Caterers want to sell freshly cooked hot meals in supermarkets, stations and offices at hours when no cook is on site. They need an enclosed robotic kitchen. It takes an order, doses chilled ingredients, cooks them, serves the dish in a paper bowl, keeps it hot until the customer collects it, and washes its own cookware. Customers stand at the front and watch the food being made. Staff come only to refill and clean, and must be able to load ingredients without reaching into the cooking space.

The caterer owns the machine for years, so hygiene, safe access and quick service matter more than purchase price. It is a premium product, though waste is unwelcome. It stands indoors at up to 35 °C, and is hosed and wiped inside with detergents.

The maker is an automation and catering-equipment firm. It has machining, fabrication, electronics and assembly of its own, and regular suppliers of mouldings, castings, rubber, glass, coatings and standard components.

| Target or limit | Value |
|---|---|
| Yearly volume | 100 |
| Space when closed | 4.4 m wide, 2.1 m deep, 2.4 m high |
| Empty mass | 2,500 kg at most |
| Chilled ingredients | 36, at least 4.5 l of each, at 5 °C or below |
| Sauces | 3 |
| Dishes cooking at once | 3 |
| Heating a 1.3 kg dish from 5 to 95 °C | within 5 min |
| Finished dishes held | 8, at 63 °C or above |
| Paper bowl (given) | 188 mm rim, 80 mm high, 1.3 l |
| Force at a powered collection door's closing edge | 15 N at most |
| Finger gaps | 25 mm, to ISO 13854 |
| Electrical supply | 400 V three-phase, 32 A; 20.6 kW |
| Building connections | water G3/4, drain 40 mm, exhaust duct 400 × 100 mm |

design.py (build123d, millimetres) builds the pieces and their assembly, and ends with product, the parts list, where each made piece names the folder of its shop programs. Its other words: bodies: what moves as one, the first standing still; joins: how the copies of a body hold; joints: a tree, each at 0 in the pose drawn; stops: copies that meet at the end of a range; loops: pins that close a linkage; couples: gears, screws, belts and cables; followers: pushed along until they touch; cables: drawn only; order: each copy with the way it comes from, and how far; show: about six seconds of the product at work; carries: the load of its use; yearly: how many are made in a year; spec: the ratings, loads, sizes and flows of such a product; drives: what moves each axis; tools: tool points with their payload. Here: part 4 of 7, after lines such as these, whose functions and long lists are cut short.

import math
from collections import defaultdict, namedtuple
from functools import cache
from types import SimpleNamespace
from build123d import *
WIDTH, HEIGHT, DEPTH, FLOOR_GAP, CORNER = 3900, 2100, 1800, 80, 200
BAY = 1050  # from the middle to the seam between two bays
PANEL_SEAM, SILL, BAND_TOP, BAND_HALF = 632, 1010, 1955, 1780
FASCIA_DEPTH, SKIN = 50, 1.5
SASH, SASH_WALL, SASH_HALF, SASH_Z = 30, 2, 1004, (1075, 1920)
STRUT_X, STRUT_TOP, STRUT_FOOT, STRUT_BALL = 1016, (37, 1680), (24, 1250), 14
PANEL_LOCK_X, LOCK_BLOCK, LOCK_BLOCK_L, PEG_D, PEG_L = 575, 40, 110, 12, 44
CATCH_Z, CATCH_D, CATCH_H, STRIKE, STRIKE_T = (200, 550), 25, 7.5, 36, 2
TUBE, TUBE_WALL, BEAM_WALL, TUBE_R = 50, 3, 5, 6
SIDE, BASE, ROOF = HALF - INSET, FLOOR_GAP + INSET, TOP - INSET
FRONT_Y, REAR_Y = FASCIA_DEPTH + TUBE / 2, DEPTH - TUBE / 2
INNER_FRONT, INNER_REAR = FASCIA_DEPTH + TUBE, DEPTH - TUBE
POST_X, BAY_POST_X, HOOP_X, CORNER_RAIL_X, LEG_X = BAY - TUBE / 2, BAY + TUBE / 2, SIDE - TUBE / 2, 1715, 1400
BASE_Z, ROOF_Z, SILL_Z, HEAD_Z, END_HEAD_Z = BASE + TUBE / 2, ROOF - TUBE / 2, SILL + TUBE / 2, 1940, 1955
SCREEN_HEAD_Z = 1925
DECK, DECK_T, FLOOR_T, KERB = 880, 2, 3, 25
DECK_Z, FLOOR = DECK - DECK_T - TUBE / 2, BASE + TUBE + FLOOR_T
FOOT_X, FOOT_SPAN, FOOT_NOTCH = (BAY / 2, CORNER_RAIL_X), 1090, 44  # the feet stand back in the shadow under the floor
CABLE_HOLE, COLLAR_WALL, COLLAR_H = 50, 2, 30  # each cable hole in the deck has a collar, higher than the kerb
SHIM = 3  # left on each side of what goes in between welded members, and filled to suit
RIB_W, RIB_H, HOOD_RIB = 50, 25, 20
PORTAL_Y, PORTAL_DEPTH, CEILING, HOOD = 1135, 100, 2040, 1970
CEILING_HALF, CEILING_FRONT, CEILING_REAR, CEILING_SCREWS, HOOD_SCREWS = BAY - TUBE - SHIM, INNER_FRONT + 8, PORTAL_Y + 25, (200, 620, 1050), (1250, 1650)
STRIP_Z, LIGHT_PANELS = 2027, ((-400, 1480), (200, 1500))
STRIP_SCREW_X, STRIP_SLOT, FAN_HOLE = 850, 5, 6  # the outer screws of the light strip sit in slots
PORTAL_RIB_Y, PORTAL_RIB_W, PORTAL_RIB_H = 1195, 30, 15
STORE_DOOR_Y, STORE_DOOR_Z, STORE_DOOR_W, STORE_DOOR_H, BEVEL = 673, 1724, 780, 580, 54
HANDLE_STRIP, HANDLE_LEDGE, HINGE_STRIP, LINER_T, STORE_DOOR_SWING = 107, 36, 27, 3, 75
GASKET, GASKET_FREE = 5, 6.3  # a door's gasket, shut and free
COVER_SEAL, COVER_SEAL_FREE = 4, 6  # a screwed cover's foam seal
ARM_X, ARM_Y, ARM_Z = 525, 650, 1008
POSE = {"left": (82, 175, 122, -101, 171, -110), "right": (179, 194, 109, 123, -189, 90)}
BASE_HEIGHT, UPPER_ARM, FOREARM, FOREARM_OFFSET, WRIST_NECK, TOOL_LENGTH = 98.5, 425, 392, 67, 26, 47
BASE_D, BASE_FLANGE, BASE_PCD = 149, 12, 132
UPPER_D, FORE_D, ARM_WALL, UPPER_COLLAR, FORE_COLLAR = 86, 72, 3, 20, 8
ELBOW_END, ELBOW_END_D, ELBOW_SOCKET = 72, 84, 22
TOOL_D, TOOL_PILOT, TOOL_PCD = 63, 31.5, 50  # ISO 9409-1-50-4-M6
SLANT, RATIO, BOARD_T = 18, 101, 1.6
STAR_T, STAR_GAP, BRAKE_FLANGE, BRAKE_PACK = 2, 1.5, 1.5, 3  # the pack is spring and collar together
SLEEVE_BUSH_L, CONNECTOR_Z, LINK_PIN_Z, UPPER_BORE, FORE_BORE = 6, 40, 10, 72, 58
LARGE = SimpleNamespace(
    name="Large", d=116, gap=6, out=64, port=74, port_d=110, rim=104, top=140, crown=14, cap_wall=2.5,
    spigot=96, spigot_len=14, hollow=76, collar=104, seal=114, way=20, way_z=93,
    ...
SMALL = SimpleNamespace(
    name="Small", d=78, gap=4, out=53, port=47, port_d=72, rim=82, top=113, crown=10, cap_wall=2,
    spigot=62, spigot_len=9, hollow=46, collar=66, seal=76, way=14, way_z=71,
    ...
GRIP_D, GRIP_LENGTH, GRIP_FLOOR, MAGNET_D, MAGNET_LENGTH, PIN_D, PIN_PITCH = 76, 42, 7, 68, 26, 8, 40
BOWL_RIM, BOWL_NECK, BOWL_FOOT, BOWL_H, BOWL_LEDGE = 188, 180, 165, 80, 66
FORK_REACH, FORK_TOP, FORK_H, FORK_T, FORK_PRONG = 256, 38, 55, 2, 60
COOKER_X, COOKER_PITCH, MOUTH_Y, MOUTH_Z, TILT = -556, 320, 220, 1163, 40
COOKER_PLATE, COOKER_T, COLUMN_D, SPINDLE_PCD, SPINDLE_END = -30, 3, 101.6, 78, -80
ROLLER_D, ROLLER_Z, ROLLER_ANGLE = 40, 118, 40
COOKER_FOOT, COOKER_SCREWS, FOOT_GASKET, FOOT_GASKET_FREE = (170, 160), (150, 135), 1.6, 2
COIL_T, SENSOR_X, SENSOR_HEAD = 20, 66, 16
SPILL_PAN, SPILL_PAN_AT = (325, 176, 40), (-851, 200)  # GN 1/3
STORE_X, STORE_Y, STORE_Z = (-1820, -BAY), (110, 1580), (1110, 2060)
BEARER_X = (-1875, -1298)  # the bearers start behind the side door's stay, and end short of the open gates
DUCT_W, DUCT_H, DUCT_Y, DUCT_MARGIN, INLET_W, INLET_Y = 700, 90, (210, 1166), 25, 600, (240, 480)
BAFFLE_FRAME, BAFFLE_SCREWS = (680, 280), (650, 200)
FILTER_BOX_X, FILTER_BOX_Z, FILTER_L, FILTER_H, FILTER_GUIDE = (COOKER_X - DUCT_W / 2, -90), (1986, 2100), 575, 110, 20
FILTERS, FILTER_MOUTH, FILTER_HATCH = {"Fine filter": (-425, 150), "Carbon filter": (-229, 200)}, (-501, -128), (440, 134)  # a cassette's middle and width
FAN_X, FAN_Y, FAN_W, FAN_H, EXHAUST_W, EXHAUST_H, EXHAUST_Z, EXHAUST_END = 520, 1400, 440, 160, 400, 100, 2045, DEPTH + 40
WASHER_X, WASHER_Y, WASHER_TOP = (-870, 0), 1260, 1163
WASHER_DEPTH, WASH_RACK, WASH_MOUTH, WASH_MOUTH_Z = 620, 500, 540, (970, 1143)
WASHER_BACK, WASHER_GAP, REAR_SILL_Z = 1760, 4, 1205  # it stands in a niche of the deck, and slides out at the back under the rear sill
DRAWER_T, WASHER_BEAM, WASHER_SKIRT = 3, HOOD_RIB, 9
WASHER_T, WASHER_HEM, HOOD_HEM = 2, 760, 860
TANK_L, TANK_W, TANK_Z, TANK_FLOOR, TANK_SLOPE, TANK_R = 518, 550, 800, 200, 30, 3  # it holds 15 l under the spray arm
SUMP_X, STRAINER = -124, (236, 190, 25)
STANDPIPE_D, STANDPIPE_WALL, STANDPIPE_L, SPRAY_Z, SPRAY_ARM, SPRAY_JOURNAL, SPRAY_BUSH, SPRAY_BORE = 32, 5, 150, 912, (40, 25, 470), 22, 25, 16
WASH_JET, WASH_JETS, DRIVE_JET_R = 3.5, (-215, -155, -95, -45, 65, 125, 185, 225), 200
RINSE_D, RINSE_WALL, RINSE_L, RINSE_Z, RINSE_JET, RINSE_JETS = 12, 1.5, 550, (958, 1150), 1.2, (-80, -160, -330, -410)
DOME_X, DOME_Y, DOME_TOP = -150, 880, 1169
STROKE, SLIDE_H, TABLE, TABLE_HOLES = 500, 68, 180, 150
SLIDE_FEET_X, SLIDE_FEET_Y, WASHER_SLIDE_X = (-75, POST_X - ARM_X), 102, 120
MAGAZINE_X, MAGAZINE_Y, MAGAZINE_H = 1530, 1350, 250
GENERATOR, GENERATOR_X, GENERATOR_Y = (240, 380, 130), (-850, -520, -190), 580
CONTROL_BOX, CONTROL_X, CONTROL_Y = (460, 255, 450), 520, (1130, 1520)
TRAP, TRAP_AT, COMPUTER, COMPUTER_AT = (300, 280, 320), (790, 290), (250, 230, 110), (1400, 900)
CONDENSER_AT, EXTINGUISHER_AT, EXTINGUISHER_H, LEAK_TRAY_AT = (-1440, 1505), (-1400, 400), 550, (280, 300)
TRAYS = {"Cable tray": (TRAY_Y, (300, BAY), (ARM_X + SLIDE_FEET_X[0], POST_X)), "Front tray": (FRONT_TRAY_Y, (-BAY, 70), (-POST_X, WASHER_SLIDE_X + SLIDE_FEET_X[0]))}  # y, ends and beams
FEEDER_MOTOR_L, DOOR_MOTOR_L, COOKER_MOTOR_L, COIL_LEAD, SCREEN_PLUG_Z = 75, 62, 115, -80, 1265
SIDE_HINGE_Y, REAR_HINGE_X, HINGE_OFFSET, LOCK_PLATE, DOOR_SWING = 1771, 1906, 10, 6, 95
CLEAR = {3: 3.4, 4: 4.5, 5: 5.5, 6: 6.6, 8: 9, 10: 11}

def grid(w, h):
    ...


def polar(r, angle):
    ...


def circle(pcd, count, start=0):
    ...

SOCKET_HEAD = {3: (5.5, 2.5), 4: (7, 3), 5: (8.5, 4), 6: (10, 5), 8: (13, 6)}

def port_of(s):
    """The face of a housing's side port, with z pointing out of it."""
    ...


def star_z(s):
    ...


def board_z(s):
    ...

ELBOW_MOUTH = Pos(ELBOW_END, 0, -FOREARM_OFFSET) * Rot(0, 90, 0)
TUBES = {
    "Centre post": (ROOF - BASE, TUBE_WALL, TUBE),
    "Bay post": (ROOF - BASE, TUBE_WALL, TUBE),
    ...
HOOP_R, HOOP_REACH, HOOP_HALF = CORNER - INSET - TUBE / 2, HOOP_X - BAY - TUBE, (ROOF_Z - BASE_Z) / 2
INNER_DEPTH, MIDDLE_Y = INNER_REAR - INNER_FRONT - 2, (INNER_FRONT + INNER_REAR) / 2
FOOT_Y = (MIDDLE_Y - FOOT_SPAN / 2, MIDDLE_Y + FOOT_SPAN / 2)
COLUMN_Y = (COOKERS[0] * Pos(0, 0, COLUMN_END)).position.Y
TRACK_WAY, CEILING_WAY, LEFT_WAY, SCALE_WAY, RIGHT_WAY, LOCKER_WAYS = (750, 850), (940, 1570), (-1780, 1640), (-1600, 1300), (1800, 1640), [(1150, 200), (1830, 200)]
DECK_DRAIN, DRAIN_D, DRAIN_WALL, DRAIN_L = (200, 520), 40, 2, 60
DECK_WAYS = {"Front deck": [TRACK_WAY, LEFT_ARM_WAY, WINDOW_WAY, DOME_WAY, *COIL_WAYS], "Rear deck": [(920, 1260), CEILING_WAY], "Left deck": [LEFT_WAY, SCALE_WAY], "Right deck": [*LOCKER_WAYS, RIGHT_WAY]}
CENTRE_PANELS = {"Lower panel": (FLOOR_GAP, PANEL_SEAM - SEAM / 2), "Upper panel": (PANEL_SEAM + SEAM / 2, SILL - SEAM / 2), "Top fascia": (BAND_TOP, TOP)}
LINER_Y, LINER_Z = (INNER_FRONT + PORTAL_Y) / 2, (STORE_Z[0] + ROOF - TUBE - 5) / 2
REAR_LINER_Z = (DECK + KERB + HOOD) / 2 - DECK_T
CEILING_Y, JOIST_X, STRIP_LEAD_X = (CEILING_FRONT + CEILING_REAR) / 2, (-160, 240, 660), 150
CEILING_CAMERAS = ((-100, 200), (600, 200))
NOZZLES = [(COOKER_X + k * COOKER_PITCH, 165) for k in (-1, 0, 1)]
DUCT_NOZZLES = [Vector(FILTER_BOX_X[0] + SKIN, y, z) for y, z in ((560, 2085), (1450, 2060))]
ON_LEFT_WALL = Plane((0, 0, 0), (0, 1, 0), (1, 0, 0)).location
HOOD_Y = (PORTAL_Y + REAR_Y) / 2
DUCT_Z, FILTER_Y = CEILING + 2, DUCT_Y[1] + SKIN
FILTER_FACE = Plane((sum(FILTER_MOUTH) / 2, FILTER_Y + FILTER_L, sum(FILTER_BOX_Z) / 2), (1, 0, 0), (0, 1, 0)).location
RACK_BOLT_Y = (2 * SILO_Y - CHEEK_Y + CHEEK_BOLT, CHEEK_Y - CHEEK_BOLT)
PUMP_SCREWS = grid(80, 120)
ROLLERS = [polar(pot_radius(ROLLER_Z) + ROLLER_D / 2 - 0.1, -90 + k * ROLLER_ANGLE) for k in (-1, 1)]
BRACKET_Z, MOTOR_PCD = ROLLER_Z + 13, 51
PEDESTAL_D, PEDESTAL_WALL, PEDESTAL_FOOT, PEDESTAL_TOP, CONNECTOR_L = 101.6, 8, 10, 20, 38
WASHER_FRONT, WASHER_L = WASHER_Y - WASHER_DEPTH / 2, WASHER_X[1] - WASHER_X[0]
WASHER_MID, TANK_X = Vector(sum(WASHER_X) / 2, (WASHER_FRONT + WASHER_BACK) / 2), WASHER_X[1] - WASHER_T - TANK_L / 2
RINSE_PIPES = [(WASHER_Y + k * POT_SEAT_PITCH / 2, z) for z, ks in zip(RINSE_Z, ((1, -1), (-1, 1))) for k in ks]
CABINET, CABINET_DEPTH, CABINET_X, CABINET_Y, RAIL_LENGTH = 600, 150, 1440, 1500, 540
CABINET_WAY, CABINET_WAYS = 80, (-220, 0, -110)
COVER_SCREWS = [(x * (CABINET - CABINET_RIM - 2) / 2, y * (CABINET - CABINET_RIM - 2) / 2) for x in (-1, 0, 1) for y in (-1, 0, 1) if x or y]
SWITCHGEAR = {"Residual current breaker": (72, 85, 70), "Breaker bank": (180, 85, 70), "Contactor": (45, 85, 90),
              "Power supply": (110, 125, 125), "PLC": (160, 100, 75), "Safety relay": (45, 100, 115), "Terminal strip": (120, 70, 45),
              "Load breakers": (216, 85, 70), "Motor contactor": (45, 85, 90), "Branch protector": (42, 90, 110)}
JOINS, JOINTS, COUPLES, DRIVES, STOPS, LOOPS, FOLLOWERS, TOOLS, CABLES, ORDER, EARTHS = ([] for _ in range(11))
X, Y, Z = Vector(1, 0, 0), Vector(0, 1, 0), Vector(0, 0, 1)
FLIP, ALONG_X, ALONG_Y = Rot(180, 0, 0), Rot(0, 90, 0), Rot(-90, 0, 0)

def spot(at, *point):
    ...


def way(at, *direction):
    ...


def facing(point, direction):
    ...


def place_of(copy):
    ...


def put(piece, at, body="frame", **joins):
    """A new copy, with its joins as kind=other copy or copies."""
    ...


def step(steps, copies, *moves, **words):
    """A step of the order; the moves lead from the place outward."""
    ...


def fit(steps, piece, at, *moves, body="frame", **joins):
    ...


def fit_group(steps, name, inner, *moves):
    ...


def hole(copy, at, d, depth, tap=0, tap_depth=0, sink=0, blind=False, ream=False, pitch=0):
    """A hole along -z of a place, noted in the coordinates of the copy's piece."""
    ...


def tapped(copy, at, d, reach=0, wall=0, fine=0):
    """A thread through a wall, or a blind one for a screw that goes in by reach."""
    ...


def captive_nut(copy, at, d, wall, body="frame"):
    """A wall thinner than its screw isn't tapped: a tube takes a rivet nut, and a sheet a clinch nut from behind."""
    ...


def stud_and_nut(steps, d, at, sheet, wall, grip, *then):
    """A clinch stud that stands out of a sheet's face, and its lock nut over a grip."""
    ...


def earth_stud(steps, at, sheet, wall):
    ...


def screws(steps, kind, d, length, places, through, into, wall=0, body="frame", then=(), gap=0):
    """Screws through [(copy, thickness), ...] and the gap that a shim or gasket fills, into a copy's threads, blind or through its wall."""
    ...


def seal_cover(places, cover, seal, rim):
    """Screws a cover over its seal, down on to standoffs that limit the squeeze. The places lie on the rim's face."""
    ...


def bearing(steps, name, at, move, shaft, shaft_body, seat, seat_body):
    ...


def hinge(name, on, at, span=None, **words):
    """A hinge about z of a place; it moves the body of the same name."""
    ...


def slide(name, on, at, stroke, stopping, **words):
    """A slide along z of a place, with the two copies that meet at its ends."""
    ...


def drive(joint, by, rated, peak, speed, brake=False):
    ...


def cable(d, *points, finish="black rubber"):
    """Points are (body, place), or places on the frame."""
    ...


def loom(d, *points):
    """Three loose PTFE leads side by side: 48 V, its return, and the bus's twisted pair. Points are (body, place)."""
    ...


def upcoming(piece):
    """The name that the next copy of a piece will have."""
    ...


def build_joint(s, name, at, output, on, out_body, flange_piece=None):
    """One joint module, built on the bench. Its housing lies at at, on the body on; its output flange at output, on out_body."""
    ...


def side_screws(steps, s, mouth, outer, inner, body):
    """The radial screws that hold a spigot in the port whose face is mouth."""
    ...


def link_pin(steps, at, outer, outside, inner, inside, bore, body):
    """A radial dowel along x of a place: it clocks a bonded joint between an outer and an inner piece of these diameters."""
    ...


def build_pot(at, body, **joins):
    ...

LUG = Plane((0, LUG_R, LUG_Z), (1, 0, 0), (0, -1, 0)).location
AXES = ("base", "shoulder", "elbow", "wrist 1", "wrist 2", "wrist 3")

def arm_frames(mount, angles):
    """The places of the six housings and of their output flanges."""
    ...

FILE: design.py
def build_arm(side, mount, ground, pedestal):
    """An arm with its gripper, from the base out. Gives the place of the gripper's face and its body."""
    links = [ground] + [f"{side} {axis}" for axis in AXES]
    housings, outputs = arm_frames(mount, POSE[side])
    sizes = [LARGE] * 3 + [SMALL] * 3
    flanges = [None, None, None, "Wrist neck", None, "Tool flange"]
    # Base and shoulder stand on their output flanges; the other four turn theirs.
    carriers = [(links[k + 1], links[k]) if k < 2 else (links[k], links[k + 1]) for k in range(6)]
    joints = []
    for k, name in enumerate(links[1:]):
        limit, angle = 160 if k == 2 else 360, POSE[side][k]  # the bare arm's ranges; in the cell the controller keeps it off deck and walls
        hinge(name, links[k], housings[k], [-limit - angle, limit - angle])
        joints.append(build_joint(sizes[k], name, housings[k], outputs[k], *carriers[k], flanges[k]))
        COUPLES.append({"follows": name + " rotor", "drive": name, "ratio": RATIO if k < 2 else -RATIO, "between": joints[k].gears, "unit": True})
    ports = [h * port_of(s) for h, s in zip(housings, sizes)]

    steps = []
    base = fit(steps, "Arm base", mount, body=ground)
    inlet = mount * Pos(0, LARGE.port_d / 2, CONNECTOR_Z) * ALONG_Y
    tapped(base, inlet, 16, wall=11, fine=1.5)
    fit(steps, "Arm connector", inlet, Y * 30, body=ground)
    for k, outer in ((0, base), (1, joints[0].housing)):
        fit_group(steps, links[k + 1] + " joint", joints[k].steps, way(outputs[k]) * 40)
        side_screws(steps, LARGE, outputs[k], outer, joints[k].flange, links[k])

    inner, along = [], way(ports[1])
    tube = fit(inner, "Upper tube", ports[1] * Pos(0, 0, UPPER_COLLAR), body=links[2])
    collars = []
    for port in ports[1:3]:
        collars.append(fit(inner, "Upper collar", port, way(port) * -40, body=links[2], glue=tube))
        fit(inner, "Large seal ring", port, way(port) * -30, body=links[2], press=collars[-1])
        link_pin(inner, port * Pos(0, 0, UPPER_COLLAR + LINK_PIN_Z), tube, UPPER_D, collars[-1], UPPER_D - 2 * ARM_WALL, UPPER_BORE, links[2])
    fit_group(steps, side + " upper arm", inner, along * 40)
    side_screws(steps, LARGE, ports[1], joints[1].housing, collars[0], links[2])
    fit_group(steps, links[3] + " joint", joints[2].steps, along * 40)
    side_screws(steps, LARGE, ports[2], joints[2].housing, collars[1], links[2])

    inner, mouth = [], outputs[2] * ELBOW_MOUTH
    elbow = fit(inner, "Forearm elbow", outputs[2], body=links[3])
    tube = fit(inner, "Forearm tube", mouth * Pos(0, 0, -ELBOW_SOCKET), way(mouth) * 40, body=links[3], glue=elbow)
    fit(inner, "Forearm ring", mouth, way(mouth) * 300, body=links[3], press=tube)
    collar = fit(inner, "Forearm collar", ports[3], way(mouth) * 40, body=links[3], glue=tube)
    link_pin(inner, mouth * Pos(0, 0, -LINK_PIN_Z), elbow, ELBOW_END_D, tube, FORE_D, FORE_D - 2 * ARM_WALL, links[3])
    link_pin(inner, ports[3] * Pos(0, 0, FORE_COLLAR + LINK_PIN_Z), tube, FORE_D, collar, FORE_D - 2 * ARM_WALL, FORE_BORE, links[3])
    fit_group(steps, side + " forearm", inner, way(outputs[2]) * -40)
    side_screws(steps, LARGE, outputs[2], elbow, joints[2].flange, links[3])
    for k, inside in ((3, collar), (4, joints[3].flange), (5, joints[4].flange)):
        fit_group(steps, links[k + 1] + " joint", joints[k].steps, way(ports[k]) * -30)
        side_screws(steps, SMALL, ports[k], joints[k].housing, inside, links[k])
    for joint in joints:
        steps.extend(joint.closing)

    # Gripper
    hand, flange = links[6], joints[5].flange
    tool = outputs[5] * Pos(0, 0, -TOOL_LENGTH) * FLIP
    face, out = tool * Pos(0, 0, GRIP_LENGTH), way(tool)
    socket = tool * Pos(-SMALL.seal / 2, 0, -26) * ALONG_X * FLIP
    tapped(flange, socket, 8, wall=24, fine=1)
    fit(steps, "Tool socket", socket, way(socket) * 20, body=hand)
    dowel = tool * Pos(0, TOOL_PCD / 2, 0)
    hole(flange, dowel, 6, 8, blind=True, ream=True)
    fit(steps, "Dowel 6x12", dowel * Pos(0, 0, -7), out * 20, body=hand, press=flange)
    body = fit(steps, "Gripper body", tool, out * 20, body=hand)
    hole(body, dowel * FLIP, 6.1, GRIP_FLOOR)
    socket = tool * Pos(-GRIP_D / 2, 0, 11.5) * ALONG_X * FLIP
    tapped(body, socket, 8, wall=6, fine=1)
    fit(steps, "Tool socket", socket, way(socket) * 20, body=hand)
    screws(steps, "Cap", 6, 16, [tool * Pos(x, y, GRIP_FLOOR) for x, y in circle(TOOL_PCD, 4, 45)], [(body, GRIP_FLOOR)], flange, body=hand)
    magnet = fit(steps, "Gripper magnet", face, out * 40, body=hand)
    for angle in (30, 150, 270):
        screws(steps, "Sunk", 4, 10, [face * Rot(0, 0, angle) * Pos(GRIP_D / 2, 0, -17) * ALONG_X], [(body, (GRIP_D - MAGNET_D) / 2)], magnet, body=hand)
    for x, y in circle(PIN_PITCH, 2):
        hole(magnet, face * Pos(x, y, 0), 6, 11, blind=True)
        fit(steps, "Gripper pin", face * Pos(x, y, 0), out * 20, body=hand, glue=magnet)
    TOOLS.append({"on": flange, "at": face.position, "payload_kg": 5})

    for x, y in circle(BASE_PCD, 2):
        hole(pedestal, mount * Pos(x, y, 0), 8, 13, blind=True, ream=True)
        hole(base, mount * Pos(x, y, 0) * FLIP, 8.1, BASE_FLANGE)
        fit(ORDER, "Dowel 8x20", mount * Pos(x, y, -12), Z * 30, body=ground, press=pedestal)
    fit_group(ORDER, side + " arm", steps, Z * 1250)
    for x, y in circle(BASE_PCD, 4, 45):
        screws(ORDER, "Cap", 8, 25, [mount * Pos(x, y, BASE_FLANGE)], [(base, BASE_FLANGE)], pedestal, 20, ground, then=[Y * 1.5 * y, X * mount.position.X / 2, Z * 1300])

    # 48 V and the serial bus run from board to board, through each sleeve and side port: cores of 2.5 mm2 to the elbow, 1 mm2 beyond.
    # They have no jacket, and so wind round each other as a joint turns.
    def through_sleeve(k):
        s, top = sizes[k], board_z(sizes[k]) + BOARD_T
        r = 4 * s.core
        loop = [(carriers[k][0], spot(housings[k], x - r, 0, top + 8 + z)) for x, z in ((-r, -8), *[polar(r, angle) for angle in range(180, -1, -45)])]
        return loop + [(carriers[k][1], spot(outputs[k], 0, 0, z)) for z in (top - 6, top - 20, 20, 4)]

    def through_port(k):
        s, top, star = sizes[k], board_z(sizes[k]), star_z(sizes[k])
        guard = ((s.chamber / 2 - 7, 0, top), (s.trunk_r, 0, star + STAR_T), (s.trunk_r + 1, 0, star - 2))
        return [(carriers[k][0], spot(housings[k], *p)) for p in (*guard, (s.d / 2 - 2, 0, star - 6.5), (s.d / 2 + 2, 0, star - 10.5), (s.port - 4, 0, s.out + 5))]

    def in_tube(k):
        return [(carriers[k][0], spot(ports[k], 0, 0, z)) for z in (15, 60)]

    loom(LARGE.core, *through_sleeve(0), *[(ground, spot(mount, 0, y, CONNECTOR_Z + z)) for y, z in ((0, 25), (7, 7), (25, 0), (LARGE.port_d / 2 - 12, 0))])
    loom(LARGE.core, *through_port(0), *through_sleeve(1)[::-1])
    loom(LARGE.core, *through_port(1), *in_tube(1), *in_tube(2)[::-1], *through_port(2)[::-1])
    bend = [(links[3], spot(outputs[2], x, 0, z)) for x, z in ((0, -16), (18, -52), (60, -FOREARM_OFFSET))]
    loom(SMALL.core, *through_sleeve(2), *bend, *in_tube(3)[::-1], *through_port(3)[::-1])
    loom(SMALL.core, *through_sleeve(3), (links[4], spot(outputs[3], 0, 0, -18)), *through_port(4)[::-1])
    loom(SMALL.core, *through_sleeve(4), *through_port(5)[::-1])
    loom(SMALL.core, *through_sleeve(5), *[(hand, spot(tool, -x, 0, z)) for x, z in ((0, -39), (4, -30), (14, -26), (30, -26))])
    cable(3, *[(hand, spot(tool, -x, 0, z)) for x, z in ((52, -26), (62, -21), (67, -7), (62, 7), (52, 11.5))])
    cable(3, *[(hand, spot(tool, -x, 0, z)) for x, z in ((30, 11.5), (20, 11.5), (12, 16))])
    return face, hand


STAGGER = 15  # left and right screws miss each other, so that one drilled tube serves both sides


def tube_y(steps, piece, x, z, *ends, y=INNER_FRONT):
    return fit(steps, piece, Pos(x, y, z) * ALONG_Y, Y * 60, weld=ends)


def foot_rail(steps, x, *ends):
    """A floor joist with the sockets of two feet."""
    rail = tube_y(steps, "Long beam", x, BASE_Z, *ends)
    for y in FOOT_Y:
        hole(rail, Pos(x, y, BASE) * FLIP, 24, BEAM_WALL + 1)
        fit(steps, "Foot socket", Pos(x, y, BASE), Z * -40, weld=rail)
    return rail


def vent(copy):
    """Lets the air out of a tube that is welded shut."""
    depth = TUBES[copy.rpartition("-")[0]][2]
    hole(copy, place_of(copy) * Pos(0, depth / 2, 125) * ALONG_Y, 4, BEAM_WALL + 1)


def tube_screw(d, length, at, tube, into=None, wall=0, gap=0):
    """A screw that clamps only a tube's far wall; at is its access hole in the near one."""
    hole(tube, at, SOCKET_HEAD[d][0] + 2, TUBE_WALL)
    screws(ORDER, "Cap", d, length, [at * Pos(0, 0, TUBE_WALL - TUBE)], [(tube, TUBE_WALL)], into, wall, then=[way(at) * TUBE], gap=gap)


def shimmed_screws(places, sheet, t, tube, move):
    """Screws a sheet's flange to the frame, each over a shim that comes in by move."""
    step(ORDER, [put("Shim", at * Pos(0, 0, -t)) for at in places], move)
    screws(ORDER, "Button", 5, 16, places, [(sheet, t)], tube, TUBE_WALL, gap=SHIM)


def strut_lug(side, y, z, toward):
    return Plane((side * STRUT_X, y, z), toward, X * -side).location


def build_centre_bay():
    steps, rear, f = [], [], SimpleNamespace(post={}, rail={}, beam={}, top={}, lug={}, strikes=[])
    levels = {FRONT_Y: (BASE_Z, DECK_Z, SILL_Z, HEAD_Z, ROOF_Z), REAR_Y: (BASE_Z, REAR_SILL_Z, HOOD - TUBE / 2, ROOF_Z)}
    for y, own in ((FRONT_Y, steps), (REAR_Y, rear)):
        f.post[-1, y] = fit(own, "Centre post", Pos(-POST_X, y, BASE))
        for z in levels[y]:
            f.rail[y, z] = fit(own, "Long rail", Pos(TUBE - BAY, y, z) * ALONG_X, X * 60, weld=[f.post[-1, y], upcoming("Centre post")])
        f.post[1, y] = fit(own, "Centre post", Pos(POST_X, y, BASE), X * 60)
    washer_feet = [WASHER_SLIDE_X + x for x in SLIDE_FEET_X]
    mullion = fit(rear, "Rear post", Pos(washer_feet[0], REAR_Y, BASE + TUBE), Y * 60, weld=[f.rail[REAR_Y, z] for z in (BASE_Z, REAR_SILL_Z)])
    f.rail[REAR_Y, DECK_Z] = fit(rear, "Rear rail", Pos(washer_feet[0] + TUBE / 2, REAR_Y, DECK_Z) * ALONG_X, Y * 60, weld=[mullion, f.post[1, REAR_Y]])
    posts = lambda side: (f.post[side, FRONT_Y], f.post[side, REAR_Y])
    rails = lambda z: (f.rail[FRONT_Y, z], f.rail[REAR_Y, z])
    joists = {0: [tube_y(steps, "Depth rail", 0, BASE_Z, *rails(BASE_Z))]}
    for side in (-1, 1):
        joists[side] = [tube_y(steps, "Depth rail", side * POST_X, BASE_Z, *posts(side)), foot_rail(steps, side * FOOT_X[0], *rails(BASE_Z))]
        f.beam[side * POST_X] = tube_y(steps, "Long beam", side * POST_X, DECK_Z, *posts(side))
        f.top[side] = tube_y(steps, "Side rail", side * POST_X, ROOF_Z, *posts(side))
        f.lug[side] = fit(steps, "Strut lug", strut_lug(side, FASCIA_DEPTH, STRUT_FOOT[1], -Y), Y * -30, weld=f.post[side, FRONT_Y])
        peg = facing((side * POST_X, FASCIA_DEPTH, CENTRE_PANELS["Lower panel"][1] - SKIN - PEG_D / 2 - 0.5), -Y)
        fit(steps, "Panel peg", peg, Y * -30, weld=f.post[side, FRONT_Y])
        f.strikes += step(steps, [put("Strike plate", Pos(side * POST_X, FASCIA_DEPTH - STRIKE_T, z) * ALONG_Y, weld=f.post[side, FRONT_Y]) for z in CATCH_Z], Y * -30)
    for x in (*washer_feet, ARM_X + SLIDE_FEET_X[0]):
        f.beam[x] = tube_y(steps, "Long beam", x, DECK_Z, rails(DECK_Z)[0], mullion if x == washer_feet[0] else rails(DECK_Z)[1])
    under_cookers = [-ARM_X - TABLE_HOLES / 2 + k * COOKER_PITCH for k in (-1, 0, 1)]
    for x in (*under_cookers, -ARM_X + TABLE_HOLES / 2):
        f.beam[x] = tube_y(steps, "Short beam", x, DECK_Z, rails(DECK_Z)[0], upcoming("Cross beam"))
    across = Pos(TUBE - BAY, INNER_FRONT + TUBES["Short beam"][0] + TUBE / 2, DECK_Z) * ALONG_X
    fit(steps, "Cross beam", across, Y * 1000, weld=[f.beam[-POST_X], f.beam[washer_feet[0]]])
    fit_group(steps, "centre rear frame", rear, Y * 60)
    f.floor = {side: fit(steps, "Centre floor", Pos(side * BAY / 2, MIDDLE_Y, FLOOR - FLOOR_T), Z * 8, X * side * 1100, weld=joists[side] + joists[0]) for side in (-1, 1)}
    through, level = [f.beam[x] for x in (-POST_X, washer_feet[0], POST_X)], Pos(0, 0, DECK - DECK_T)
    f.deck = fit(steps, "Front deck", level, Z * 8, X * 2200, weld=through + [f.beam[x] for x in under_cookers])
    f.rear_deck = fit(steps, "Rear deck", level, Z * 8, X * 2200, weld=through[1:] + [f.deck])
    f.side_deck = fit(steps, "Side deck", level, Z * 8, X * -300, weld=[through[0], f.deck])
    fit(steps, "Drain spigot", level * Pos(*DECK_DRAIN) * FLIP, Z * -100, Y * -600, weld=f.deck)
    f.portal = fit(steps, "Portal post", Pos(-POST_X, PORTAL_Y + PORTAL_DEPTH / 2, DECK), X * -60, weld=[f.side_deck, f.top[-1]])
    ORDER.extend(steps)
    return f


def build_end_bay(side, name):
    steps, rear, f = [], [], SimpleNamespace(post={}, hoop={}, rail={})
    for y, own in ((FRONT_Y, steps), (REAR_Y, rear)):
        f.post[y] = fit(own, "Bay post", Pos(side * BAY_POST_X, y, BASE))
        start = BAY + TUBE if side > 0 else TUBE - SIDE
        for z in (DECK_Z, SILL_Z, END_HEAD_Z if side > 0 else SCREEN_HEAD_Z) if y == FRONT_Y else (DECK_Z,):
            f.rail[y, z] = fit(own, "Cross rail", Pos(start, y, z) * ALONG_X, X * side * 60, weld=[f.post[y], upcoming("Hoop")])
        f.hoop[y] = fit(own, "Hoop", Pos(side * (BAY + TUBE), y, BASE_Z + HOOP_HALF) * Rot(0, 0, 90 - 90 * side), Y * 60, weld=f.post[y])
    inner = [tube_y(steps, "Depth rail", side * BAY_POST_X, z, *f.post.values()) for z in (BASE_Z, DECK_Z, ROOF_Z)]
    outer = [foot_rail(steps, side * FOOT_X[1], *f.hoop.values())]
    outer += [tube_y(steps, "Depth rail", side * x, z, *f.hoop.values()) for x, z in ((HOOP_X, DECK_Z), (CORNER_RAIL_X, ROOF_Z))]
    f.sill = tube_y(steps, "Side rail" if side < 0 else "Depth rail", side * HOOP_X, SILL - side * TUBE / 2, *f.hoop.values())
    middle = tube_y(steps, "Depth rail", side * LEG_X, DECK_Z, f.rail[FRONT_Y, DECK_Z], f.rail[REAR_Y, DECK_Z])
    fit_group(steps, name + " rear frame", rear, Y * 60)
    f.floor = fit(steps, "End floor", Pos(side * (BAY_POST_X + CORNER_RAIL_X) / 2, MIDDLE_Y, FLOOR - FLOOR_T), Z * 8, X * side * -800, weld=[inner[0], outer[0]])
    f.deck = fit(steps, name + " deck", Pos(0, 0, DECK - DECK_T), Z * 8, X * side * -950, weld=[inner[1], middle, outer[1]])
    f.bearers = []
    for y in (*RACK_BOLT_Y, STORE_Y[1] - 30) if side < 0 else ():
        legs = [fit(steps, "Store leg", Pos(x, y, DECK), X * 200, weld=[f.deck, *more]) for x, more in ((TUBE - HOOP_X, [f.sill]), (-LEG_X, []))]
        f.bearers.append(fit(steps, "Store bearer", Pos(BEARER_X[0], y, STORE_Z[0] - TUBE / 2) * ALONG_X, Z * 60, weld=legs))
    fit_group(ORDER, name + " bay", steps, X * side * 100)
    JOINS.extend([f.deck, deck, "weld"] for deck in (CENTRE.deck, CENTRE.rear_deck if side > 0 else CENTRE.side_deck))
    for y in (FRONT_Y, REAR_Y):
        for z in (300, 760, 2050):
            tube_screw(8, 25, facing((side * (BAY - TUBE), y, z + side * STAGGER), X * -side), CENTRE.post[side, y], f.post[y], TUBE_WALL)
    return f


def stand_frame():
    for piece in TUBES:
        vent(piece + "-1")
    feet = [Pos(side * x, y, 0) for side in (-1, 1) for x in FOOT_X for y in FOOT_Y]
    for number, at in enumerate(feet, 1):
        steps = []
        fit(steps, "Foot", at)
        fit(steps, "Nut M16", at * Pos(0, 0, BASE - 13), Z * 60)
        fit_group(ORDER, f"foot {number}", steps, Z * -60)
    collars = step(ORDER, [put("Cable collar", Pos(x, y, DECK), weld=deck + "-1") for deck, ways in DECK_WAYS.items() for x, y in ways], Z * 60)
    step(ORDER, [put("Collar cap", place_of(collar) * Pos(0, 0, COLLAR_H), press=collar) for collar in collars], Z * 30)


def floor_unit(piece, floor, x, y, w, depth, move):
    unit = fit(ORDER, piece, Pos(x, y, FLOOR), Z * 12, move)
    screws(ORDER, "Button", 6, 10, [Pos(x + a, y + b, FLOOR + 3) for a, b in grid(w, depth)], [(unit, 3)], floor, FLOOR_T)


# The bought units on the washer's base: piece, place, turn and studs
WASHER_UNITS = [
    ("Wash pump", (-640, WASHER_Y), 0, circle(160, 2, 90)),
    ("Drain pump", (-330, 1080), 180, circle(100, 2, 90)),
    ("Rinse boiler", (-600, 1580), 0, circle(200, 2, 90)),
    ("Inlet valve", (-790, 1410), 0, circle(70, 2, 90)),
    ("Dosing pump", (-120, 1130), 0, PUMP_SCREWS),
    ("Washer control", (-180, 1560), 0, circle(200, 2, 90)),
]


def fit_spray_arm(steps, standpipe):
    """Its jets wash the pots from below, and two more in its flanks drive it round."""
    inner, name, hub, (w, h, length) = [], "spray arm", Pos(TANK_X, WASHER_Y, SPRAY_Z), SPRAY_ARM
    arm = fit(inner, "Spray arm", hub * Pos(0, 0, h / 2) * Rot(0, 0, -90) * ALONG_Y, body=name)  # so turned, it lifts out between the rinse pipes
    for x in WASH_JETS:
        hole(arm, hub * Pos(x, 0, h), WASH_JET, SASH_WALL)
    for side, turn in ((1, Pos()), (-1, FLIP)):
        hole(arm, facing(spot(hub, side * DRIVE_JET_R, -side * w / 2, h / 2), Y * -side), WASH_JET, SASH_WALL)
        fit(inner, "Spray end", place_of(arm) * turn * Pos(0, 0, length / 2), X * side * 20, body=name, weld=arm)
    for seat in (hub * Pos(0, 0, h), hub * FLIP):
        fit(inner, "Spray bush", seat * FLIP, way(seat) * 20, body=name, press=arm)
    hole(arm, hub * Pos(0, 0, h), SPRAY_BUSH, h, ream=True)
    fit_group(steps, "arm of the washer", inner, Z * 120, X * 520)
    spindle = fit(steps, "Spray spindle", hub, Z * 120, X * 400)
    hole(spindle, hub * Pos(SPRAY_JOURNAL / 2, 0, h / 2) * ALONG_X, 13, SPRAY_JOURNAL)
    seat = hub * Pos(STANDPIPE_D / 2, 0, -14) * ALONG_X
    tapped(standpipe, seat, 4, wall=STANDPIPE_WALL + 0.5)
    fit(steps, "Set screw M4x5", seat * Pos(0, 0, -0.15), X * 20, Y * 60, Z * 120, X * 300)
    hinge(name, "frame", hub, holds_by="load")


def fit_washer():
    """Casing, tank and pipes are seam-welded into one, on four legs; pumps, boiler, valves and control stand under it, and are served from the back."""
    steps, level, end_x = [], FLOOR + WASHER_T, TANK_X - TANK_L / 2 - WASHER_T
    base = fit(steps, "Washer base", Pos(WASHER_MID + Z * FLOOR))
    corners = grid(WASHER_L - 2 * WASHER_T - TUBE, WASHER_BACK - WASHER_FRONT - TUBE - 10)
    legs = step(steps, [put("Short beam", Pos(WASHER_MID + (x, y, level)), weld=base) for x, y in corners], Z * 60)
    side = fit(steps, "Washer side", Pos(WASHER_X[0], 0, 0), X * -60, weld=legs[:2])
    face = fit(steps, "Washer face", Pos(WASHER_X[1] - WASHER_T, 0, 0), X * 60, weld=legs[2:])
    tank = fit(steps, "Wash tank", Pos(TANK_X, WASHER_Y, TANK_Z), Z * 400, weld=face)
    fit(steps, "Drain spigot", Pos(SUMP_X, WASHER_Y, TANK_Z) * FLIP, Z * -60, weld=tank)
    standpipe = fit(steps, "Standpipe", Pos(TANK_X, WASHER_Y, SPRAY_Z - 2) * FLIP, Z * 420, weld=tank)
    for y, z in RINSE_PIPES:  # each butts on the face, which closes it
        up = Z if z == RINSE_Z[0] else -Z
        pipe = fit(steps, "Rinse pipe", Plane((WASHER_X[1] - WASHER_T, y, z), up, -X).location, Z * 250, weld=[face, upcoming("Tank end")])
        for x in RINSE_JETS:
            hole(pipe, facing(Vector(x, y, z) + up * RINSE_D / 2, up), RINSE_JET, RINSE_WALL + 0.5)
    end = fit(steps, "Tank end", Pos(end_x, 0, 0), X * -60, Z * 400, weld=tank)
    fit(steps, "Washer hood", Pos(WASHER_MID + Z * WASHER_TOP) * FLIP, Z * 320, weld=[side, face, tank, end])
    fit(steps, "Strainer", Pos(SUMP_X, WASHER_Y, TANK_Z + SKIN + STRAINER[2]) * FLIP, Z * 220, X * 300, rests=tank)
    fit_spray_arm(steps, standpipe)
    for piece, (x, y), turn, studs in WASHER_UNITS:
        at = Pos(x, y, level) * Rot(0, 0, turn)
        unit = fit(steps, piece, at, Z * 260)
        for a, b in studs:
            hole(unit, at * Pos(a, b, 3), CLEAR[5], 3)
            stud_and_nut(steps, 5, at * Pos(a, b, 0), base, WASHER_T, 3)
    fit_group(ORDER, "washer", steps, Y * 900)
    screws(ORDER, "Button", 6, 10, [Pos(WASHER_MID.X + x, WASHER_BACK - 35, level) for x in (-340, 340)], [(base, WASHER_T)], CENTRE.floor[-1], FLOOR_T)

def fit_equipment():
    for piece, (y, ends, beams) in TRAYS.items():
        channel = fit(ORDER, piece, Pos(sum(ends) / 2, y, DECK_Z - TUBE / 2), Z * -5, X * 3100)
        for x in beams:
            screws(ORDER, "Button", 5, 10, [Pos(x, y + 35, DECK_Z - TUBE / 2 - SKIN) * FLIP], [(channel, SKIN)], CENTRE.beam[x], BEAM_WALL)
    fit_washer()
    for x in GENERATOR_X:
        floor_unit("Induction generator", CENTRE.floor[-1], x, GENERATOR_Y, GENERATOR[0] + 25, 300, Y * -900)
    for y in CONTROL_Y:
        floor_unit("Arm control box", CENTRE.floor[1], CONTROL_X, y, CONTROL_BOX[0] + 25, 190, Y * 900)
    floor_unit("Grease trap", CENTRE.floor[1], *TRAP_AT, TRAP[0] + 25, 200, Y * -900)
    floor_unit("GPU computer", RIGHT.floor, *COMPUTER_AT, COMPUTER[0] + 25, 160, Y * -1100)
    floor_unit("Condensing unit", LEFT.floor, *CONDENSER_AT, 420, 440, Y * 700)
    floor_unit("Extinguisher", LEFT.floor, *EXTINGUISHER_AT, 220, 150, Y * -500)
    for x in (-90, 90):
        pan = fit(ORDER, "Spill pan", Pos(*LEAK_TRAY_AT, FLOOR) * Pos(x, 0, 0) * Rot(0, 0, 90), Y * -500, rests=CENTRE.floor[1])
        fit(ORDER, "Canister", place_of(pan) * Pos(0, 0, 1) * Rot(0, 0, -90), Z * 75, Y * -450, rests=pan)

    steps, at = [], Plane((CABINET_X, CABINET_Y, FLOOR + CABINET / 2), (-1, 0, 0), (0, 1, 0)).location
    box = fit(steps, "Switch cabinet", at)
    ends = [fit(steps, piece, at * Pos(0, side * (CABINET / 2 - 1), 0), Z * side * 30, weld=box) for side, piece in ((-1, "Cabinet floor"), (1, "Cabinet roof"))]
    rim = fit(steps, "Cabinet rim", at * Pos(0, 0, CABINET_DEPTH), Y * 40, weld=[box, *ends])
    for side in (-1, 1):
        out = way(at, side, 0, 0)
        step(steps, [put("Grommet", facing(spot(at, side * (CABINET / 2 - 2), y, CABINET_WAY), out)) for y in CABINET_WAYS], out * 20)
    rows = {230: ("Residual current breaker", "Breaker bank", "Contactor", "Contactor"), 100: ("Power supply", "Power supply", "PLC", "Safety relay"),
            -35: ("Motor contactor", "Motor contactor", "Branch protector", "Branch protector", "Load breakers"), -150: ("Terminal strip",) * 3}
    for y, names in rows.items():
        inner, x = [], 40 - RAIL_LENGTH / 2
        rail = fit(inner, "DIN rail", at * Pos(0, y, 2))
        for name in names:
            fit(inner, name, at * Pos(x + SWITCHGEAR[name][0] / 2, y, 2), way(at, RAIL_LENGTH, 0, 0), clamp=rail)
            x += SWITCHGEAR[name][0] + 10
        fit_group(steps, names[0].lower() + " rail", inner, Y * 200)
        screws(steps, "Button", 5, 10, [at * Pos(k * (RAIL_LENGTH / 2 - 20), y, 3) for k in (-1, 1)], [(rail, 1)], box, 2)
    earth_stud(steps, at * Pos(-200, -240, 2), box, 2)
    earth_stud(ORDER, Pos(CABINET_X + 200, CABINET_Y - 80, FLOOR), RIGHT.floor, FLOOR_T)
    fit_group(ORDER, "switch cabinet", steps, Y * 400)
    screws(ORDER, "Button", 6, 10, [Pos(CABINET_X + x, CABINET_Y + 95 + y, FLOOR + 2) for x, y in grid(440, 70)], [(ends[0], 2)], RIGHT.floor, FLOOR_T, then=[Z * 25, Y * 400])
    steps, face = [], at * Pos(0, 0, CABINET_DEPTH + 2)
    seal = fit(ORDER, "Cabinet seal", face, Y * 200, glue=rim)
    cover = fit(steps, "Cabinet cover", face * Pos(0, 0, COVER_SEAL + 2) * FLIP)
    earth_stud(steps, place_of(cover) * Pos(100, 240, 2), cover, 2)
    fit_group(ORDER, "cover of the switch cabinet", steps, Y * 200)
    seal_cover([face * Pos(x, y, 0) for x, y in COVER_SCREWS], cover, seal, rim)


def fit_slide(name, x, y, deck):
    at, spin = Pos(x, y, DECK), name + " screw"
    rail, table, screw = step(ORDER, [put("Slide rail", at), put("Slide table", at, name), put("Slide screw", at * Pos(0, 0, 30) * ALONG_X, spin)], Z * 200, X * 2100)
    for foot in SLIDE_FEET_X:
        screws(ORDER, "Cap", 8, 25, [at * Pos(foot, k * SLIDE_FEET_Y, 8) for k in (-1, 1)], [(rail, 8), (deck, DECK_T)], CENTRE.beam[x + foot], BEAM_WALL)
    slide(name, "frame", place_of(screw), STROKE, [table, rail])
    hinge(spin, "frame", place_of(screw))
    COUPLES.append({"follows": spin, "drive": name, "ratio": 36, "between": [screw, table], "unit": True})
    drive(name, [rail, screw], 600, 1500, 200, brake=True)
    return table


def fit_pedestal(side, x, level, body):
    steps, piece = [], side.capitalize() + " pedestal column"
    foot = fit(steps, "Pedestal foot", Pos(x, ARM_Y, level), body=body)
    column = fit(steps, piece, Pos(x, ARM_Y, level + PEDESTAL_FOOT), Z * 30, body=body, weld=foot)
    top = fit(steps, "Pedestal top", Pos(x, ARM_Y, ARM_Z), Z * 30, body=body, weld=column)
    fit_group(ORDER, side + " pedestal", steps, Z * 1300)
    for a, b in grid(TABLE_HOLES, TABLE_HOLES):
        at = Pos(x + a, ARM_Y + b, level + PEDESTAL_FOOT)
        if side == "left":
            screws(ORDER, "Cap", 8, 25, [at], [(foot, PEDESTAL_FOOT), (CENTRE.deck, DECK_T)], CENTRE.beam[x + a], BEAM_WALL)
        else:
            screws(ORDER, "Cap", 8, 25, [at], [(foot, PEDESTAL_FOOT)], "Slide table-2", SLIDE_H - 50, body)
    return top


def fit_washer_drawer():
    steps, body, at = [], "washer slide", Pos(WASHER_SLIDE_X, WASHER_Y, DECK + SLIDE_H)
    fit(ORDER, "Washer gasket", Pos(WASHER_X[1], WASHER_Y, sum(WASH_MOUTH_Z) / 2) * ON_LEFT_WALL * FLIP, X * 40, glue="Washer face-1")
    table = fit_slide(body, WASHER_SLIDE_X, WASHER_Y, CENTRE.rear_deck)
    front = fit(steps, "Washer front", at, body=body)
    root, corner = Pos(GASKET, WASHER_Y, WASH_MOUTH_Z[0] + 4), Pos(GASKET + DRAWER_T, WASHER_Y, DECK + SLIDE_H + DRAWER_T)
    rack = fit(steps, "Wash rack", root * Pos(-WASH_RACK / 2, 0, 0), X * -30, body=body, weld=front)
    beam = fit(steps, "Stiffener", corner * Pos(WASHER_BEAM / 2, 0, WASHER_BEAM / 2) * ALONG_Y, Z * 250, body=body, weld=front)
    for side in (-1, 1):
        fit(steps, "Wash rack arm", root * Pos(0, side * (WASH_RACK + DRAWER_T) / 2, 0), Y * side * 80, body=body, weld=[front, rack])
        fit(steps, "Washer rib", corner * Pos(0, side * 50, 0), Z * 250, body=body, weld=[front, beam])
    fit_group(ORDER, "washer drawer", steps, X * 520, Z * 1300)
    screws(ORDER, "Cap", 8, 25, [at * Pos(x, y, 3) for x, y in grid(TABLE_HOLES, TABLE_HOLES)], [(front, 3)], table, SLIDE_H - 50, body)


def fit_cooker(number, at):
    steps, up, name, seat = [], way(at), f"pot {number}", COOKER_PLATE + SKIN
    under = Pos(at.position.X, COLUMN_Y, DECK + FOOT_GASKET)
    fit(ORDER, "Foot gasket", under * Pos(0, 0, -FOOT_GASKET), Z * 1300)
    foot = fit(steps, "Cooker foot", under)
    column = fit(steps, "Cooker column", at, Z * 30, weld=foot)
    cradle = fit(steps, "Cooker cradle", at, up * 30, weld=column)
    fit_group(ORDER, f"cooker stand {number}", steps, Z * 1300)
    for x, y in grid(*COOKER_SCREWS):
        screws(ORDER, "Button", 5, 10, [under * Pos(x, y, COOKER_T)], [(foot, COOKER_T + FOOT_GASKET)], CENTRE.deck, DECK_T, then=[X * x / 2, Z * 1300])
    shell = fit(ORDER, "Cooker shell", at * Pos(0, 0, COOKER_PLATE), way(at, 0, 60, 0), X * 40, up * 800)

    steps = []
    housing = fit(steps, "Spindle housing", at)
    bearing(steps, "6003", at * Pos(0, 0, -29), up * 40, upcoming("Spindle"), name, housing, "frame")
    fit(steps, "Lip seal", at * Pos(0, 0, -18), up * 20, press=housing)
    spindle = fit(steps, "Spindle", at, up * 90, body=name)
    bearing(steps, "6003", at * Pos(0, 0, -58), up * -40, spindle, name, housing, "frame")
    hole(spindle, at * Pos(0, 0, -76) * FLIP, 8, 18, blind=True, ream=True)
    motor, shaft = step(steps, [put("Cooker motor", at * Pos(0, 0, SPINDLE_END)), put("Cooker motor shaft", at * Pos(0, 0, SPINDLE_END), name)], up * -40)
    screws(steps, "Cap", 4, 16, [at * Pos(x, y, SPINDLE_END - 4) * FLIP for x, y in circle(MOTOR_PCD, 4, 45)], [(motor, 4)], housing)
    grub = at * Pos(8.5, 0, -68) * ALONG_X
    tapped(spindle, grub, 4, wall=5.5)
    hole(housing, at * Pos(30.75, 0, -68) * ALONG_X, 8, 15)
    fit(steps, "Set screw M4x5", grub, X * 30, body=name)
    fit_group(ORDER, f"cooker drive {number}", steps, up * 800)
    screws(ORDER, "Cap", 5, 16, [at * Pos(x, y, seat + 6) for x, y in circle(SPINDLE_PCD, 4, 45)], [(housing, 6), (shell, SKIN)], cradle, COOKER_T)
    hole(shell, at * Pos(0, COIL_LEAD, seat), 14, SKIN)
    hole(shell, at * Pos(0, -125, COOKER_PLATE + 18) * ALONG_Y * FLIP, 8, 2 * SKIN)  # what boils over drains at the lowest point, into the pan below
    coil = fit(ORDER, "Induction coil", at * Pos(0, 0, seat), up * 70, way(at, 0, 90, 0), Z * 1200)
    for side in (-1, 1):
        places = [at * Pos(75 * side, y, COOKER_PLATE - COOKER_T) * FLIP for y in (-45, 45)]
        screws(ORDER, "Cap", 5, 16, places, [(cradle, COOKER_T), (shell, SKIN)], coil, then=[way(at, 65 * side, 0, 0), Z * 400, X * 100, Z * 900])
    under_cradle, way_out = at * Pos(0, 0, COOKER_PLATE - COOKER_T), [Z * 400, X * 100, Z * 900]
    fit(ORDER, "Cable sleeve", under_cradle * Pos(0, COIL_LEAD, 0) * FLIP, up * -10, X * 150, *way_out, glue=cradle)
    eye = under_cradle * Pos(SENSOR_X, 0, 0) * FLIP
    hole(cradle, eye, CLEAR[8], COOKER_T)
    hole(shell, eye * Pos(0, 0, -COOKER_T), CLEAR[8], SKIN)
    tapped(coil, eye * Pos(0, 0, -COOKER_T - SKIN), 8, wall=COIL_T, fine=1)
    fit(ORDER, "Pot sensor", eye, up * -30, X * (140 - SENSOR_X), *way_out)
    for k, (x, y) in enumerate(ROLLERS, 1):
        roller, axle = f"roller {number} {k}", at * Pos(x, y, ROLLER_Z)
        captive_nut(cradle, at * Pos(x, y, BRACKET_Z) * FLIP, 6, COOKER_T)
        step(ORDER, [put("Roller stud", axle), put("Roller", axle, roller)], up * -20, way(at, 0, 100, 0), Z * 1100)
        hinge(roller, "frame", axle)
    fit(ORDER, "Spill pan", Pos(*SPILL_PAN_AT, DECK) * Pos((number - 1) * SPILL_PAN[0], 0, 0), X * 285, Z * 1300, rests=CENTRE.deck)
    pot = build_pot(at, name)
    JOINS.append([pot.hub, spindle, "rests"])
    fit_group(ORDER, name, pot.steps, up * 160, Y * 160, Z * 1100)
    hinge(name, "frame", at)
    for k in (1, 2):
        COUPLES.append({"follows": f"roller {number} {k}", "drive": name, "between": [f"Roller-{2 * number - 2 + k}", pot.pot], "friction": True})
    drive(name, [motor, shaft], 6, 12, 360)


def fit_magazine():
    steps, at = [], Pos(MAGAZINE_X, MAGAZINE_Y, DECK) * Rot(0, 0, -35)
    stand = fit(steps, "Magazine stand", at)
    step(steps, [put("Magazine rod", at * Pos(x, y, MAGAZINE_H), weld=stand) for x, y in circle(BOWL_RIM + 16, 4, 45)], Z * 30)
    unit = fit(steps, "Denester", at * Pos(0, 0, MAGAZINE_H - 3), Z * -260)
    screws(steps, "Cap", 5, 16, [at * Pos(x, y, MAGAZINE_H) for x, y in circle(225, 4)], [(stand, 3)], unit)
    fit(steps, "Bowl stack", at * Pos(0, 0, MAGAZINE_H - 23), Z * 720, rests=unit)
    fit_group(ORDER, "bowl magazine", steps, Z * 30, Y * 750)
    screws(ORDER, "Button", 5, 10, [at * Pos(x, y, 3) for x, y in grid(356, 220)], [(stand, 3)], RIGHT.deck, DECK_T, then=[Z * 800, Y * 800])


def fit_arms():
    top = fit_pedestal("left", -ARM_X, DECK, "frame")
    face, hand = build_arm("left", Pos(-ARM_X, ARM_Y, ARM_Z), "frame", top)
    fit_group(ORDER, "carried pot", build_pot(face * LUG.inverse(), hand, magnet="Gripper magnet-1").steps, way(face) * 30, Z * 900)

    fit_slide("arm track", ARM_X, ARM_Y, CENTRE.deck)
    top = fit_pedestal("right", ARM_X, DECK + SLIDE_H, "arm track")
    face, hand = build_arm("right", Pos(ARM_X, ARM_Y, ARM_Z), "arm track", top)
    steps = []
    plate = fit(steps, "Coupling plate", face, body=hand, magnet="Gripper magnet-2")
    neck = fit(steps, "Fork neck", face, way(face) * 30, body=hand, weld=plate)
    band = fit(steps, "Fork band", face * Pos(0, FORK_TOP - FORK_H / 2, FORK_REACH), way(face) * 30, body=hand, weld=neck)
    fit_group(ORDER, "bowl fork", steps, way(face) * 20, Y * 120, Z * 1000)
    fit(ORDER, "Bowl", face * Pos(0, FORK_TOP, FORK_REACH) * ALONG_Y, way(face, 0, 70, 0), Y * 120, Z * 900, body=hand, rests=band)


def fitting(steps, piece, at, wall, nut="Panel nut M32", body="frame"):
    """A threaded fitting in a panel, with its nut behind."""
    fit(steps, piece, at, way(at) * 30, body=body)
    fit(steps, nut, at * Pos(0, 0, -wall) * FLIP, way(at) * -20, body=body)


def fit_deck_camera():
    steps, at = [], Pos(DOME_X, DOME_Y, DECK)
    post = fit(steps, "Camera post", at)
    fitting(steps, "Camera", Pos(DOME_X, DOME_Y, DOME_TOP - 70), 3)
    fit_group(ORDER, "deck camera", steps, Z * 1300)
    screws(ORDER, "Button", 5, 10, [at * Pos(x, -38, 3) for x in (-28, 28)], [(post, 3)], CENTRE.deck, DECK_T)


def fit_liners():
    side = fit(ORDER, "Side liner", Pos(TUBE - BAY, 0, 0), X * 10, Z * 1350)
    liner = fit(ORDER, "Rear liner", Plane((0, INNER_REAR, REAR_LINER_Z), (1, 0, 0), (0, -1, 0)).location, Y * -20, Z * 1350)
    fit(ORDER, "Washer skirt", Pos(sum(WASHER_X) / 2, WASHER_Y - WASHER_DEPTH / 2, DECK), Y * -20, Z * 1350, glue=["Washer hood-1", "Washer side-1", "Washer face-1", liner, CENTRE.deck, CENTRE.rear_deck, CENTRE.side_deck])
    for z in (REAR_SILL_Z, HOOD - TUBE / 2):
        screws(ORDER, "Button", 5, 16, [facing((x, INNER_REAR - 2, z), -Y) for x in (-800, 150, 800)], [(liner, 2)], CENTRE.rail[REAR_Y, z], TUBE_WALL)
    for z in (1220, 1880):
        screws(ORDER, "Button", 5, 16, [facing((TUBE - BAY + SKIN, PORTAL_Y + PORTAL_DEPTH - 13, z), X)], [(side, SKIN)], CENTRE.portal, TUBE_WALL)
        screws(ORDER, "Button", 5, 10, [facing((TUBE - BAY + SKIN + 2, INNER_REAR - 20, z), X)], [(liner, 2)], side, SKIN)


def fit_ceiling():
    steps = []
    hood = fit(steps, "Hood", Pos(0, HOOD_Y, HOOD))
    step(steps, [put("Stiffener", Pos(FAN_X + k * (FAN_W / 2 + 40), HOOD_Y + 3, HOOD + 2 + HOOD_RIB / 2) * ALONG_Y, weld=hood) for k in (-1, 1)], Y * 30, Z * 200)
    fit(steps, "Portal rib", Pos(0, PORTAL_RIB_Y, HOOD - PORTAL_RIB_H / 2) * ALONG_X, Z * -30, weld=hood)
    for x, y in LIGHT_PANELS:
        light = fit(steps, "Light panel", Pos(x, y, HOOD), Z * -30)
        screws(steps, "Button", 5, 10, [Pos(x, y + k * 120, HOOD + 2) for k in (-1, 1)], [(hood, 2)], light)
    light = fit(steps, "Light strip", Pos(0, PORTAL_Y, STRIP_Z) * ALONG_Y, Y * -30)
    screws(steps, "Button", 5, 10, [facing((x, PORTAL_Y + 2, STRIP_Z), Y) for x in (-STRIP_SCREW_X, 0, STRIP_SCREW_X)], [(hood, 2)], light)
    hole(hood, facing((STRIP_LEAD_X, PORTAL_Y + 2, STRIP_Z - 3), Y), 8, 2)
    fit(steps, "Grommet", Pos(*CEILING_WAY, HOOD), Z * 20)
    fit_group(ORDER, "hood", steps, Y * -30, Z * 300)

    steps = []
    ceiling = fit(steps, "Ceiling", Pos(0, CEILING_Y, CEILING))
    beam = fit(steps, "Ceiling beam", Pos(0, CEILING_FRONT + RIB_H / 2, DUCT_Z + RIB_W / 2) * ALONG_X, Z * 150, weld=ceiling)
    step(steps, [put("Ceiling joist", Pos(x, CEILING_Y + RIB_H / 2, DUCT_Z + RIB_H / 2) * ALONG_Y, weld=[ceiling, beam]) for x in JOIST_X], Z * 150)
    for x, y in CEILING_CAMERAS:
        fitting(steps, "Camera", Pos(x, y, CEILING) * FLIP, 2)
    for x, y in NOZZLES:
        fitting(steps, "Fire nozzle", Pos(x, y, CEILING) * FLIP, 2, "Panel nut M16")
    fit_group(ORDER, "ceiling", steps, Z * 300)
    for copy, ys in ((hood, HOOD_SCREWS), (ceiling, CEILING_SCREWS)):  # the gaps beside them are then filled with silicone
        for side in (-1, 1):
            shimmed_screws([facing((side * (CEILING_HALF - 2), y, ROOF_Z), X * -side) for y in ys], copy, 2, CENTRE.top[side], Z * 60)
    screws(ORDER, "Button", 5, 10, [Pos(x, CEILING_REAR - 10, DUCT_Z) for x in (-960, -120, 420, 960)], [(ceiling, 2)], hood, 2)
    return ceiling, hood


def fit_extraction(ceiling, hood):
    steps, low, middle = [], FILTER_BOX_Z[0], FILTER_Y + FILTER_L / 2
    floor = fit(steps, "Duct floor", Pos())
    duct = fit(steps, "Duct", Pos(COOKER_X, sum(DUCT_Y) / 2, DUCT_Z + DUCT_H) * FLIP, Z * 30, weld=floor)
    fit(steps, "Duct end", Pos(), Y * -40, weld=[floor, duct])
    wall = fit(steps, "Filter wall", Pos(), Y * 20, weld=[floor, duct])
    box = fit(steps, "Filter box", Pos(sum(FILTER_BOX_X) / 2, middle - 1, low), Y * 20, weld=wall)
    lanes = {x + side * (w + FILTER_GUIDE + 1) / 2 for x, w in FILTERS.values() for side in (-1, 1)}
    step(steps, [put("Filter guide", Pos(x, middle, low + SKIN), weld=box) for x in sorted(lanes)], Z * 150)
    lid = fit(steps, "Filter lid", Pos(), Z * 50, weld=[wall, box])
    rim = fit(steps, "Filter rim", Pos(), Y * 20, weld=[box, lid])
    # One nozzle covers the duct behind the baffle, the other the cassettes.
    for point, sheet, moves in zip(DUCT_NOZZLES, (duct, box), ((X * 100, Y * -200, Z * -100), (X * 480, Y * 350))):
        at = facing(point, X)
        hole(sheet, at, 16.5, SKIN)
        fit(steps, "Fire nozzle", at, *moves)
        fit(steps, "Panel nut M16", at * Pos(0, 0, -SKIN) * FLIP, X * -20)
    inner, at = [], Pos(COOKER_X, sum(INLET_Y) / 2, DUCT_Z - FOOT_GASKET)
    baffle = fit(inner, "Grease baffle", at)
    fit(inner, "Baffle gasket", at * Pos(0, 0, FOOT_GASKET), Z * 100, glue=baffle)
    fit_group(steps, "baffle", inner, Z * -130)
    screws(steps, "Button", 5, 10, [at * Pos(x, y, -2) * FLIP for x, y in grid(*BAFFLE_SCREWS)], [(baffle, 2)], floor, SKIN, gap=FOOT_GASKET)
    fit_group(ORDER, "duct", steps, Z * 300)
    places = [Pos(COOKER_X + side * (DUCT_W / 2 + 15), y, DUCT_Z + SKIN) for side in (-1, 1) for y in (240, 620, 1080)]
    screws(ORDER, "Button", 5, 10, places, [(floor, SKIN)], ceiling, 2)

    steps, at = [], Pos(FAN_X, FAN_Y, HOOD + 2)
    fan = fit(steps, "Extractor fan", at)
    fit(steps, "Fan duct", Pos(FILTER_BOX_X[1], FAN_Y, EXHAUST_Z) * ON_LEFT_WALL, X * -50, glue=[fan, box])
    fit_group(ORDER, "fan", steps, Z * 300)
    for x, y in grid(FAN_W + 30, FAN_W + 10):
        hole(fan, at * Pos(x, y, 3), FAN_HOLE, 3)
        stud_and_nut(ORDER, 5, at * Pos(x, y, 0), hood, 2, 3, Z * 200)
    fit(ORDER, "Exhaust duct", Pos(FAN_X, FAN_Y + FAN_W / 2, EXHAUST_Z) * ALONG_Y, Y * 300, glue=fan)
    return box, rim


def fit_filters(box, rim):
    """The cassettes slide in from the back, through the finished shell."""
    for piece, (x, _) in FILTERS.items():
        fit(ORDER, piece, Pos(x, FILTER_Y + FILTER_L / 2, FILTER_BOX_Z[0] + SKIN), Y * 700, rests=box)
    steps = []
    hatch = fit(steps, "Filter hatch", FILTER_FACE * Pos(0, 0, COVER_SEAL))
    seal = fit(steps, "Filter seal", FILTER_FACE, Y * -20, glue=hatch)
    fit_group(ORDER, "hatch of the filters", steps, Y * 150)
    seal_cover([FILTER_FACE * Pos(x, y, 0) for x, y in grid(FILTER_HATCH[0] - 36, 64)], hatch, seal, rim)
    at = Pos(0, DEPTH + SKIN - FILTER_FACE.position.Y, 0) * FILTER_FACE
    cover = fit(ORDER, "Filter cover", at, Y * 50)
    screws(ORDER, "Panel", 5, 12, [at * Pos(x, 0, SKIN) for x, _ in circle(FILTER_HATCH[0] + 40, 2)], [(cover, SKIN)], "Rear panel-1", SKIN)


def fit_store_door():
    wall = Pos(-BAY, LINER_Y, LINER_Z) * ON_LEFT_WALL
    liner = fit(ORDER, "Cell liner", wall, X * -950)
    for post, y, out in ((CENTRE.post[-1, FRONT_Y], INNER_FRONT + SHIM + LINER_T, Y), (CENTRE.portal, PORTAL_Y - SHIM - LINER_T, -Y)):
        shimmed_screws([facing((-POST_X, y, z), out) for z in (1125, 2015)], liner, LINER_T, post, X * -60)
    steps, body, at = [], "store door", Pos(LINER_T + GASKET - BAY, STORE_DOOR_Y, STORE_DOOR_Z) * ON_LEFT_WALL
    plate = fit(steps, "Store door plate", at, body=body)
    foam = fit(steps, "Store door foam", at * Pos(0, 0, 3), X * 30, body=body, glue=plate)
    fit(steps, "Store door pan", at * Pos(0, 0, 3 + BEVEL) * FLIP, X * 80, body=body, glue=foam)
    fit(steps, "Store door gasket", at, X * -20, body=body, glue=plate)  # all silicone is bonded with RTV
    grip = at * Pos(-STORE_DOOR_W / 2 - HANDLE_STRIP + 32, -175, 3)
    handle = fit(steps, "Store door handle", grip, X * 80, body=body)
    screws(steps, "Button", 5, 10, [grip * Pos(0, y, 5) for y in (-30, -58)], [(handle, 5)], plate, 3, body)
    pins = [at * Pos(STORE_DOOR_W / 2 + HINGE_STRIP + HINGE_OFFSET, y, 11) for y in (-170, 170)]
    for pin in pins:
        base, leaf = step(steps, [put("Hinge base", pin), put("Door hinge leaf", pin, body)], X * 80)
        screws(steps, "Button", 5, 10, [pin * Pos(-27, y, -3) for y in (-8, 8)], [(leaf, 5)], plate, 3, body)
    fit_group(ORDER, "door of the store", steps, X * 120, Z * 800)
    for number, pin in enumerate(pins, 1):
        for y in (-38, 38):
            hole(f"Hinge base-{number}", pin * Pos(0, y, -11), CLEAR[5], 5)
            stud_and_nut(ORDER, 5, pin * Pos(0, y, -16), liner, LINER_T, 5, X * 100, Z * 800)
    hinge(body, "frame", Pos(pins[0].position), [0, STORE_DOOR_SWING], holds_by=[leaf, base], after=PARKED)
    STOPS.extend([{"joint": body, "at": 0, "between": ["Store door gasket-1", liner]}, {"joint": body, "at": STORE_DOOR_SWING, "between": [leaf, base]}])
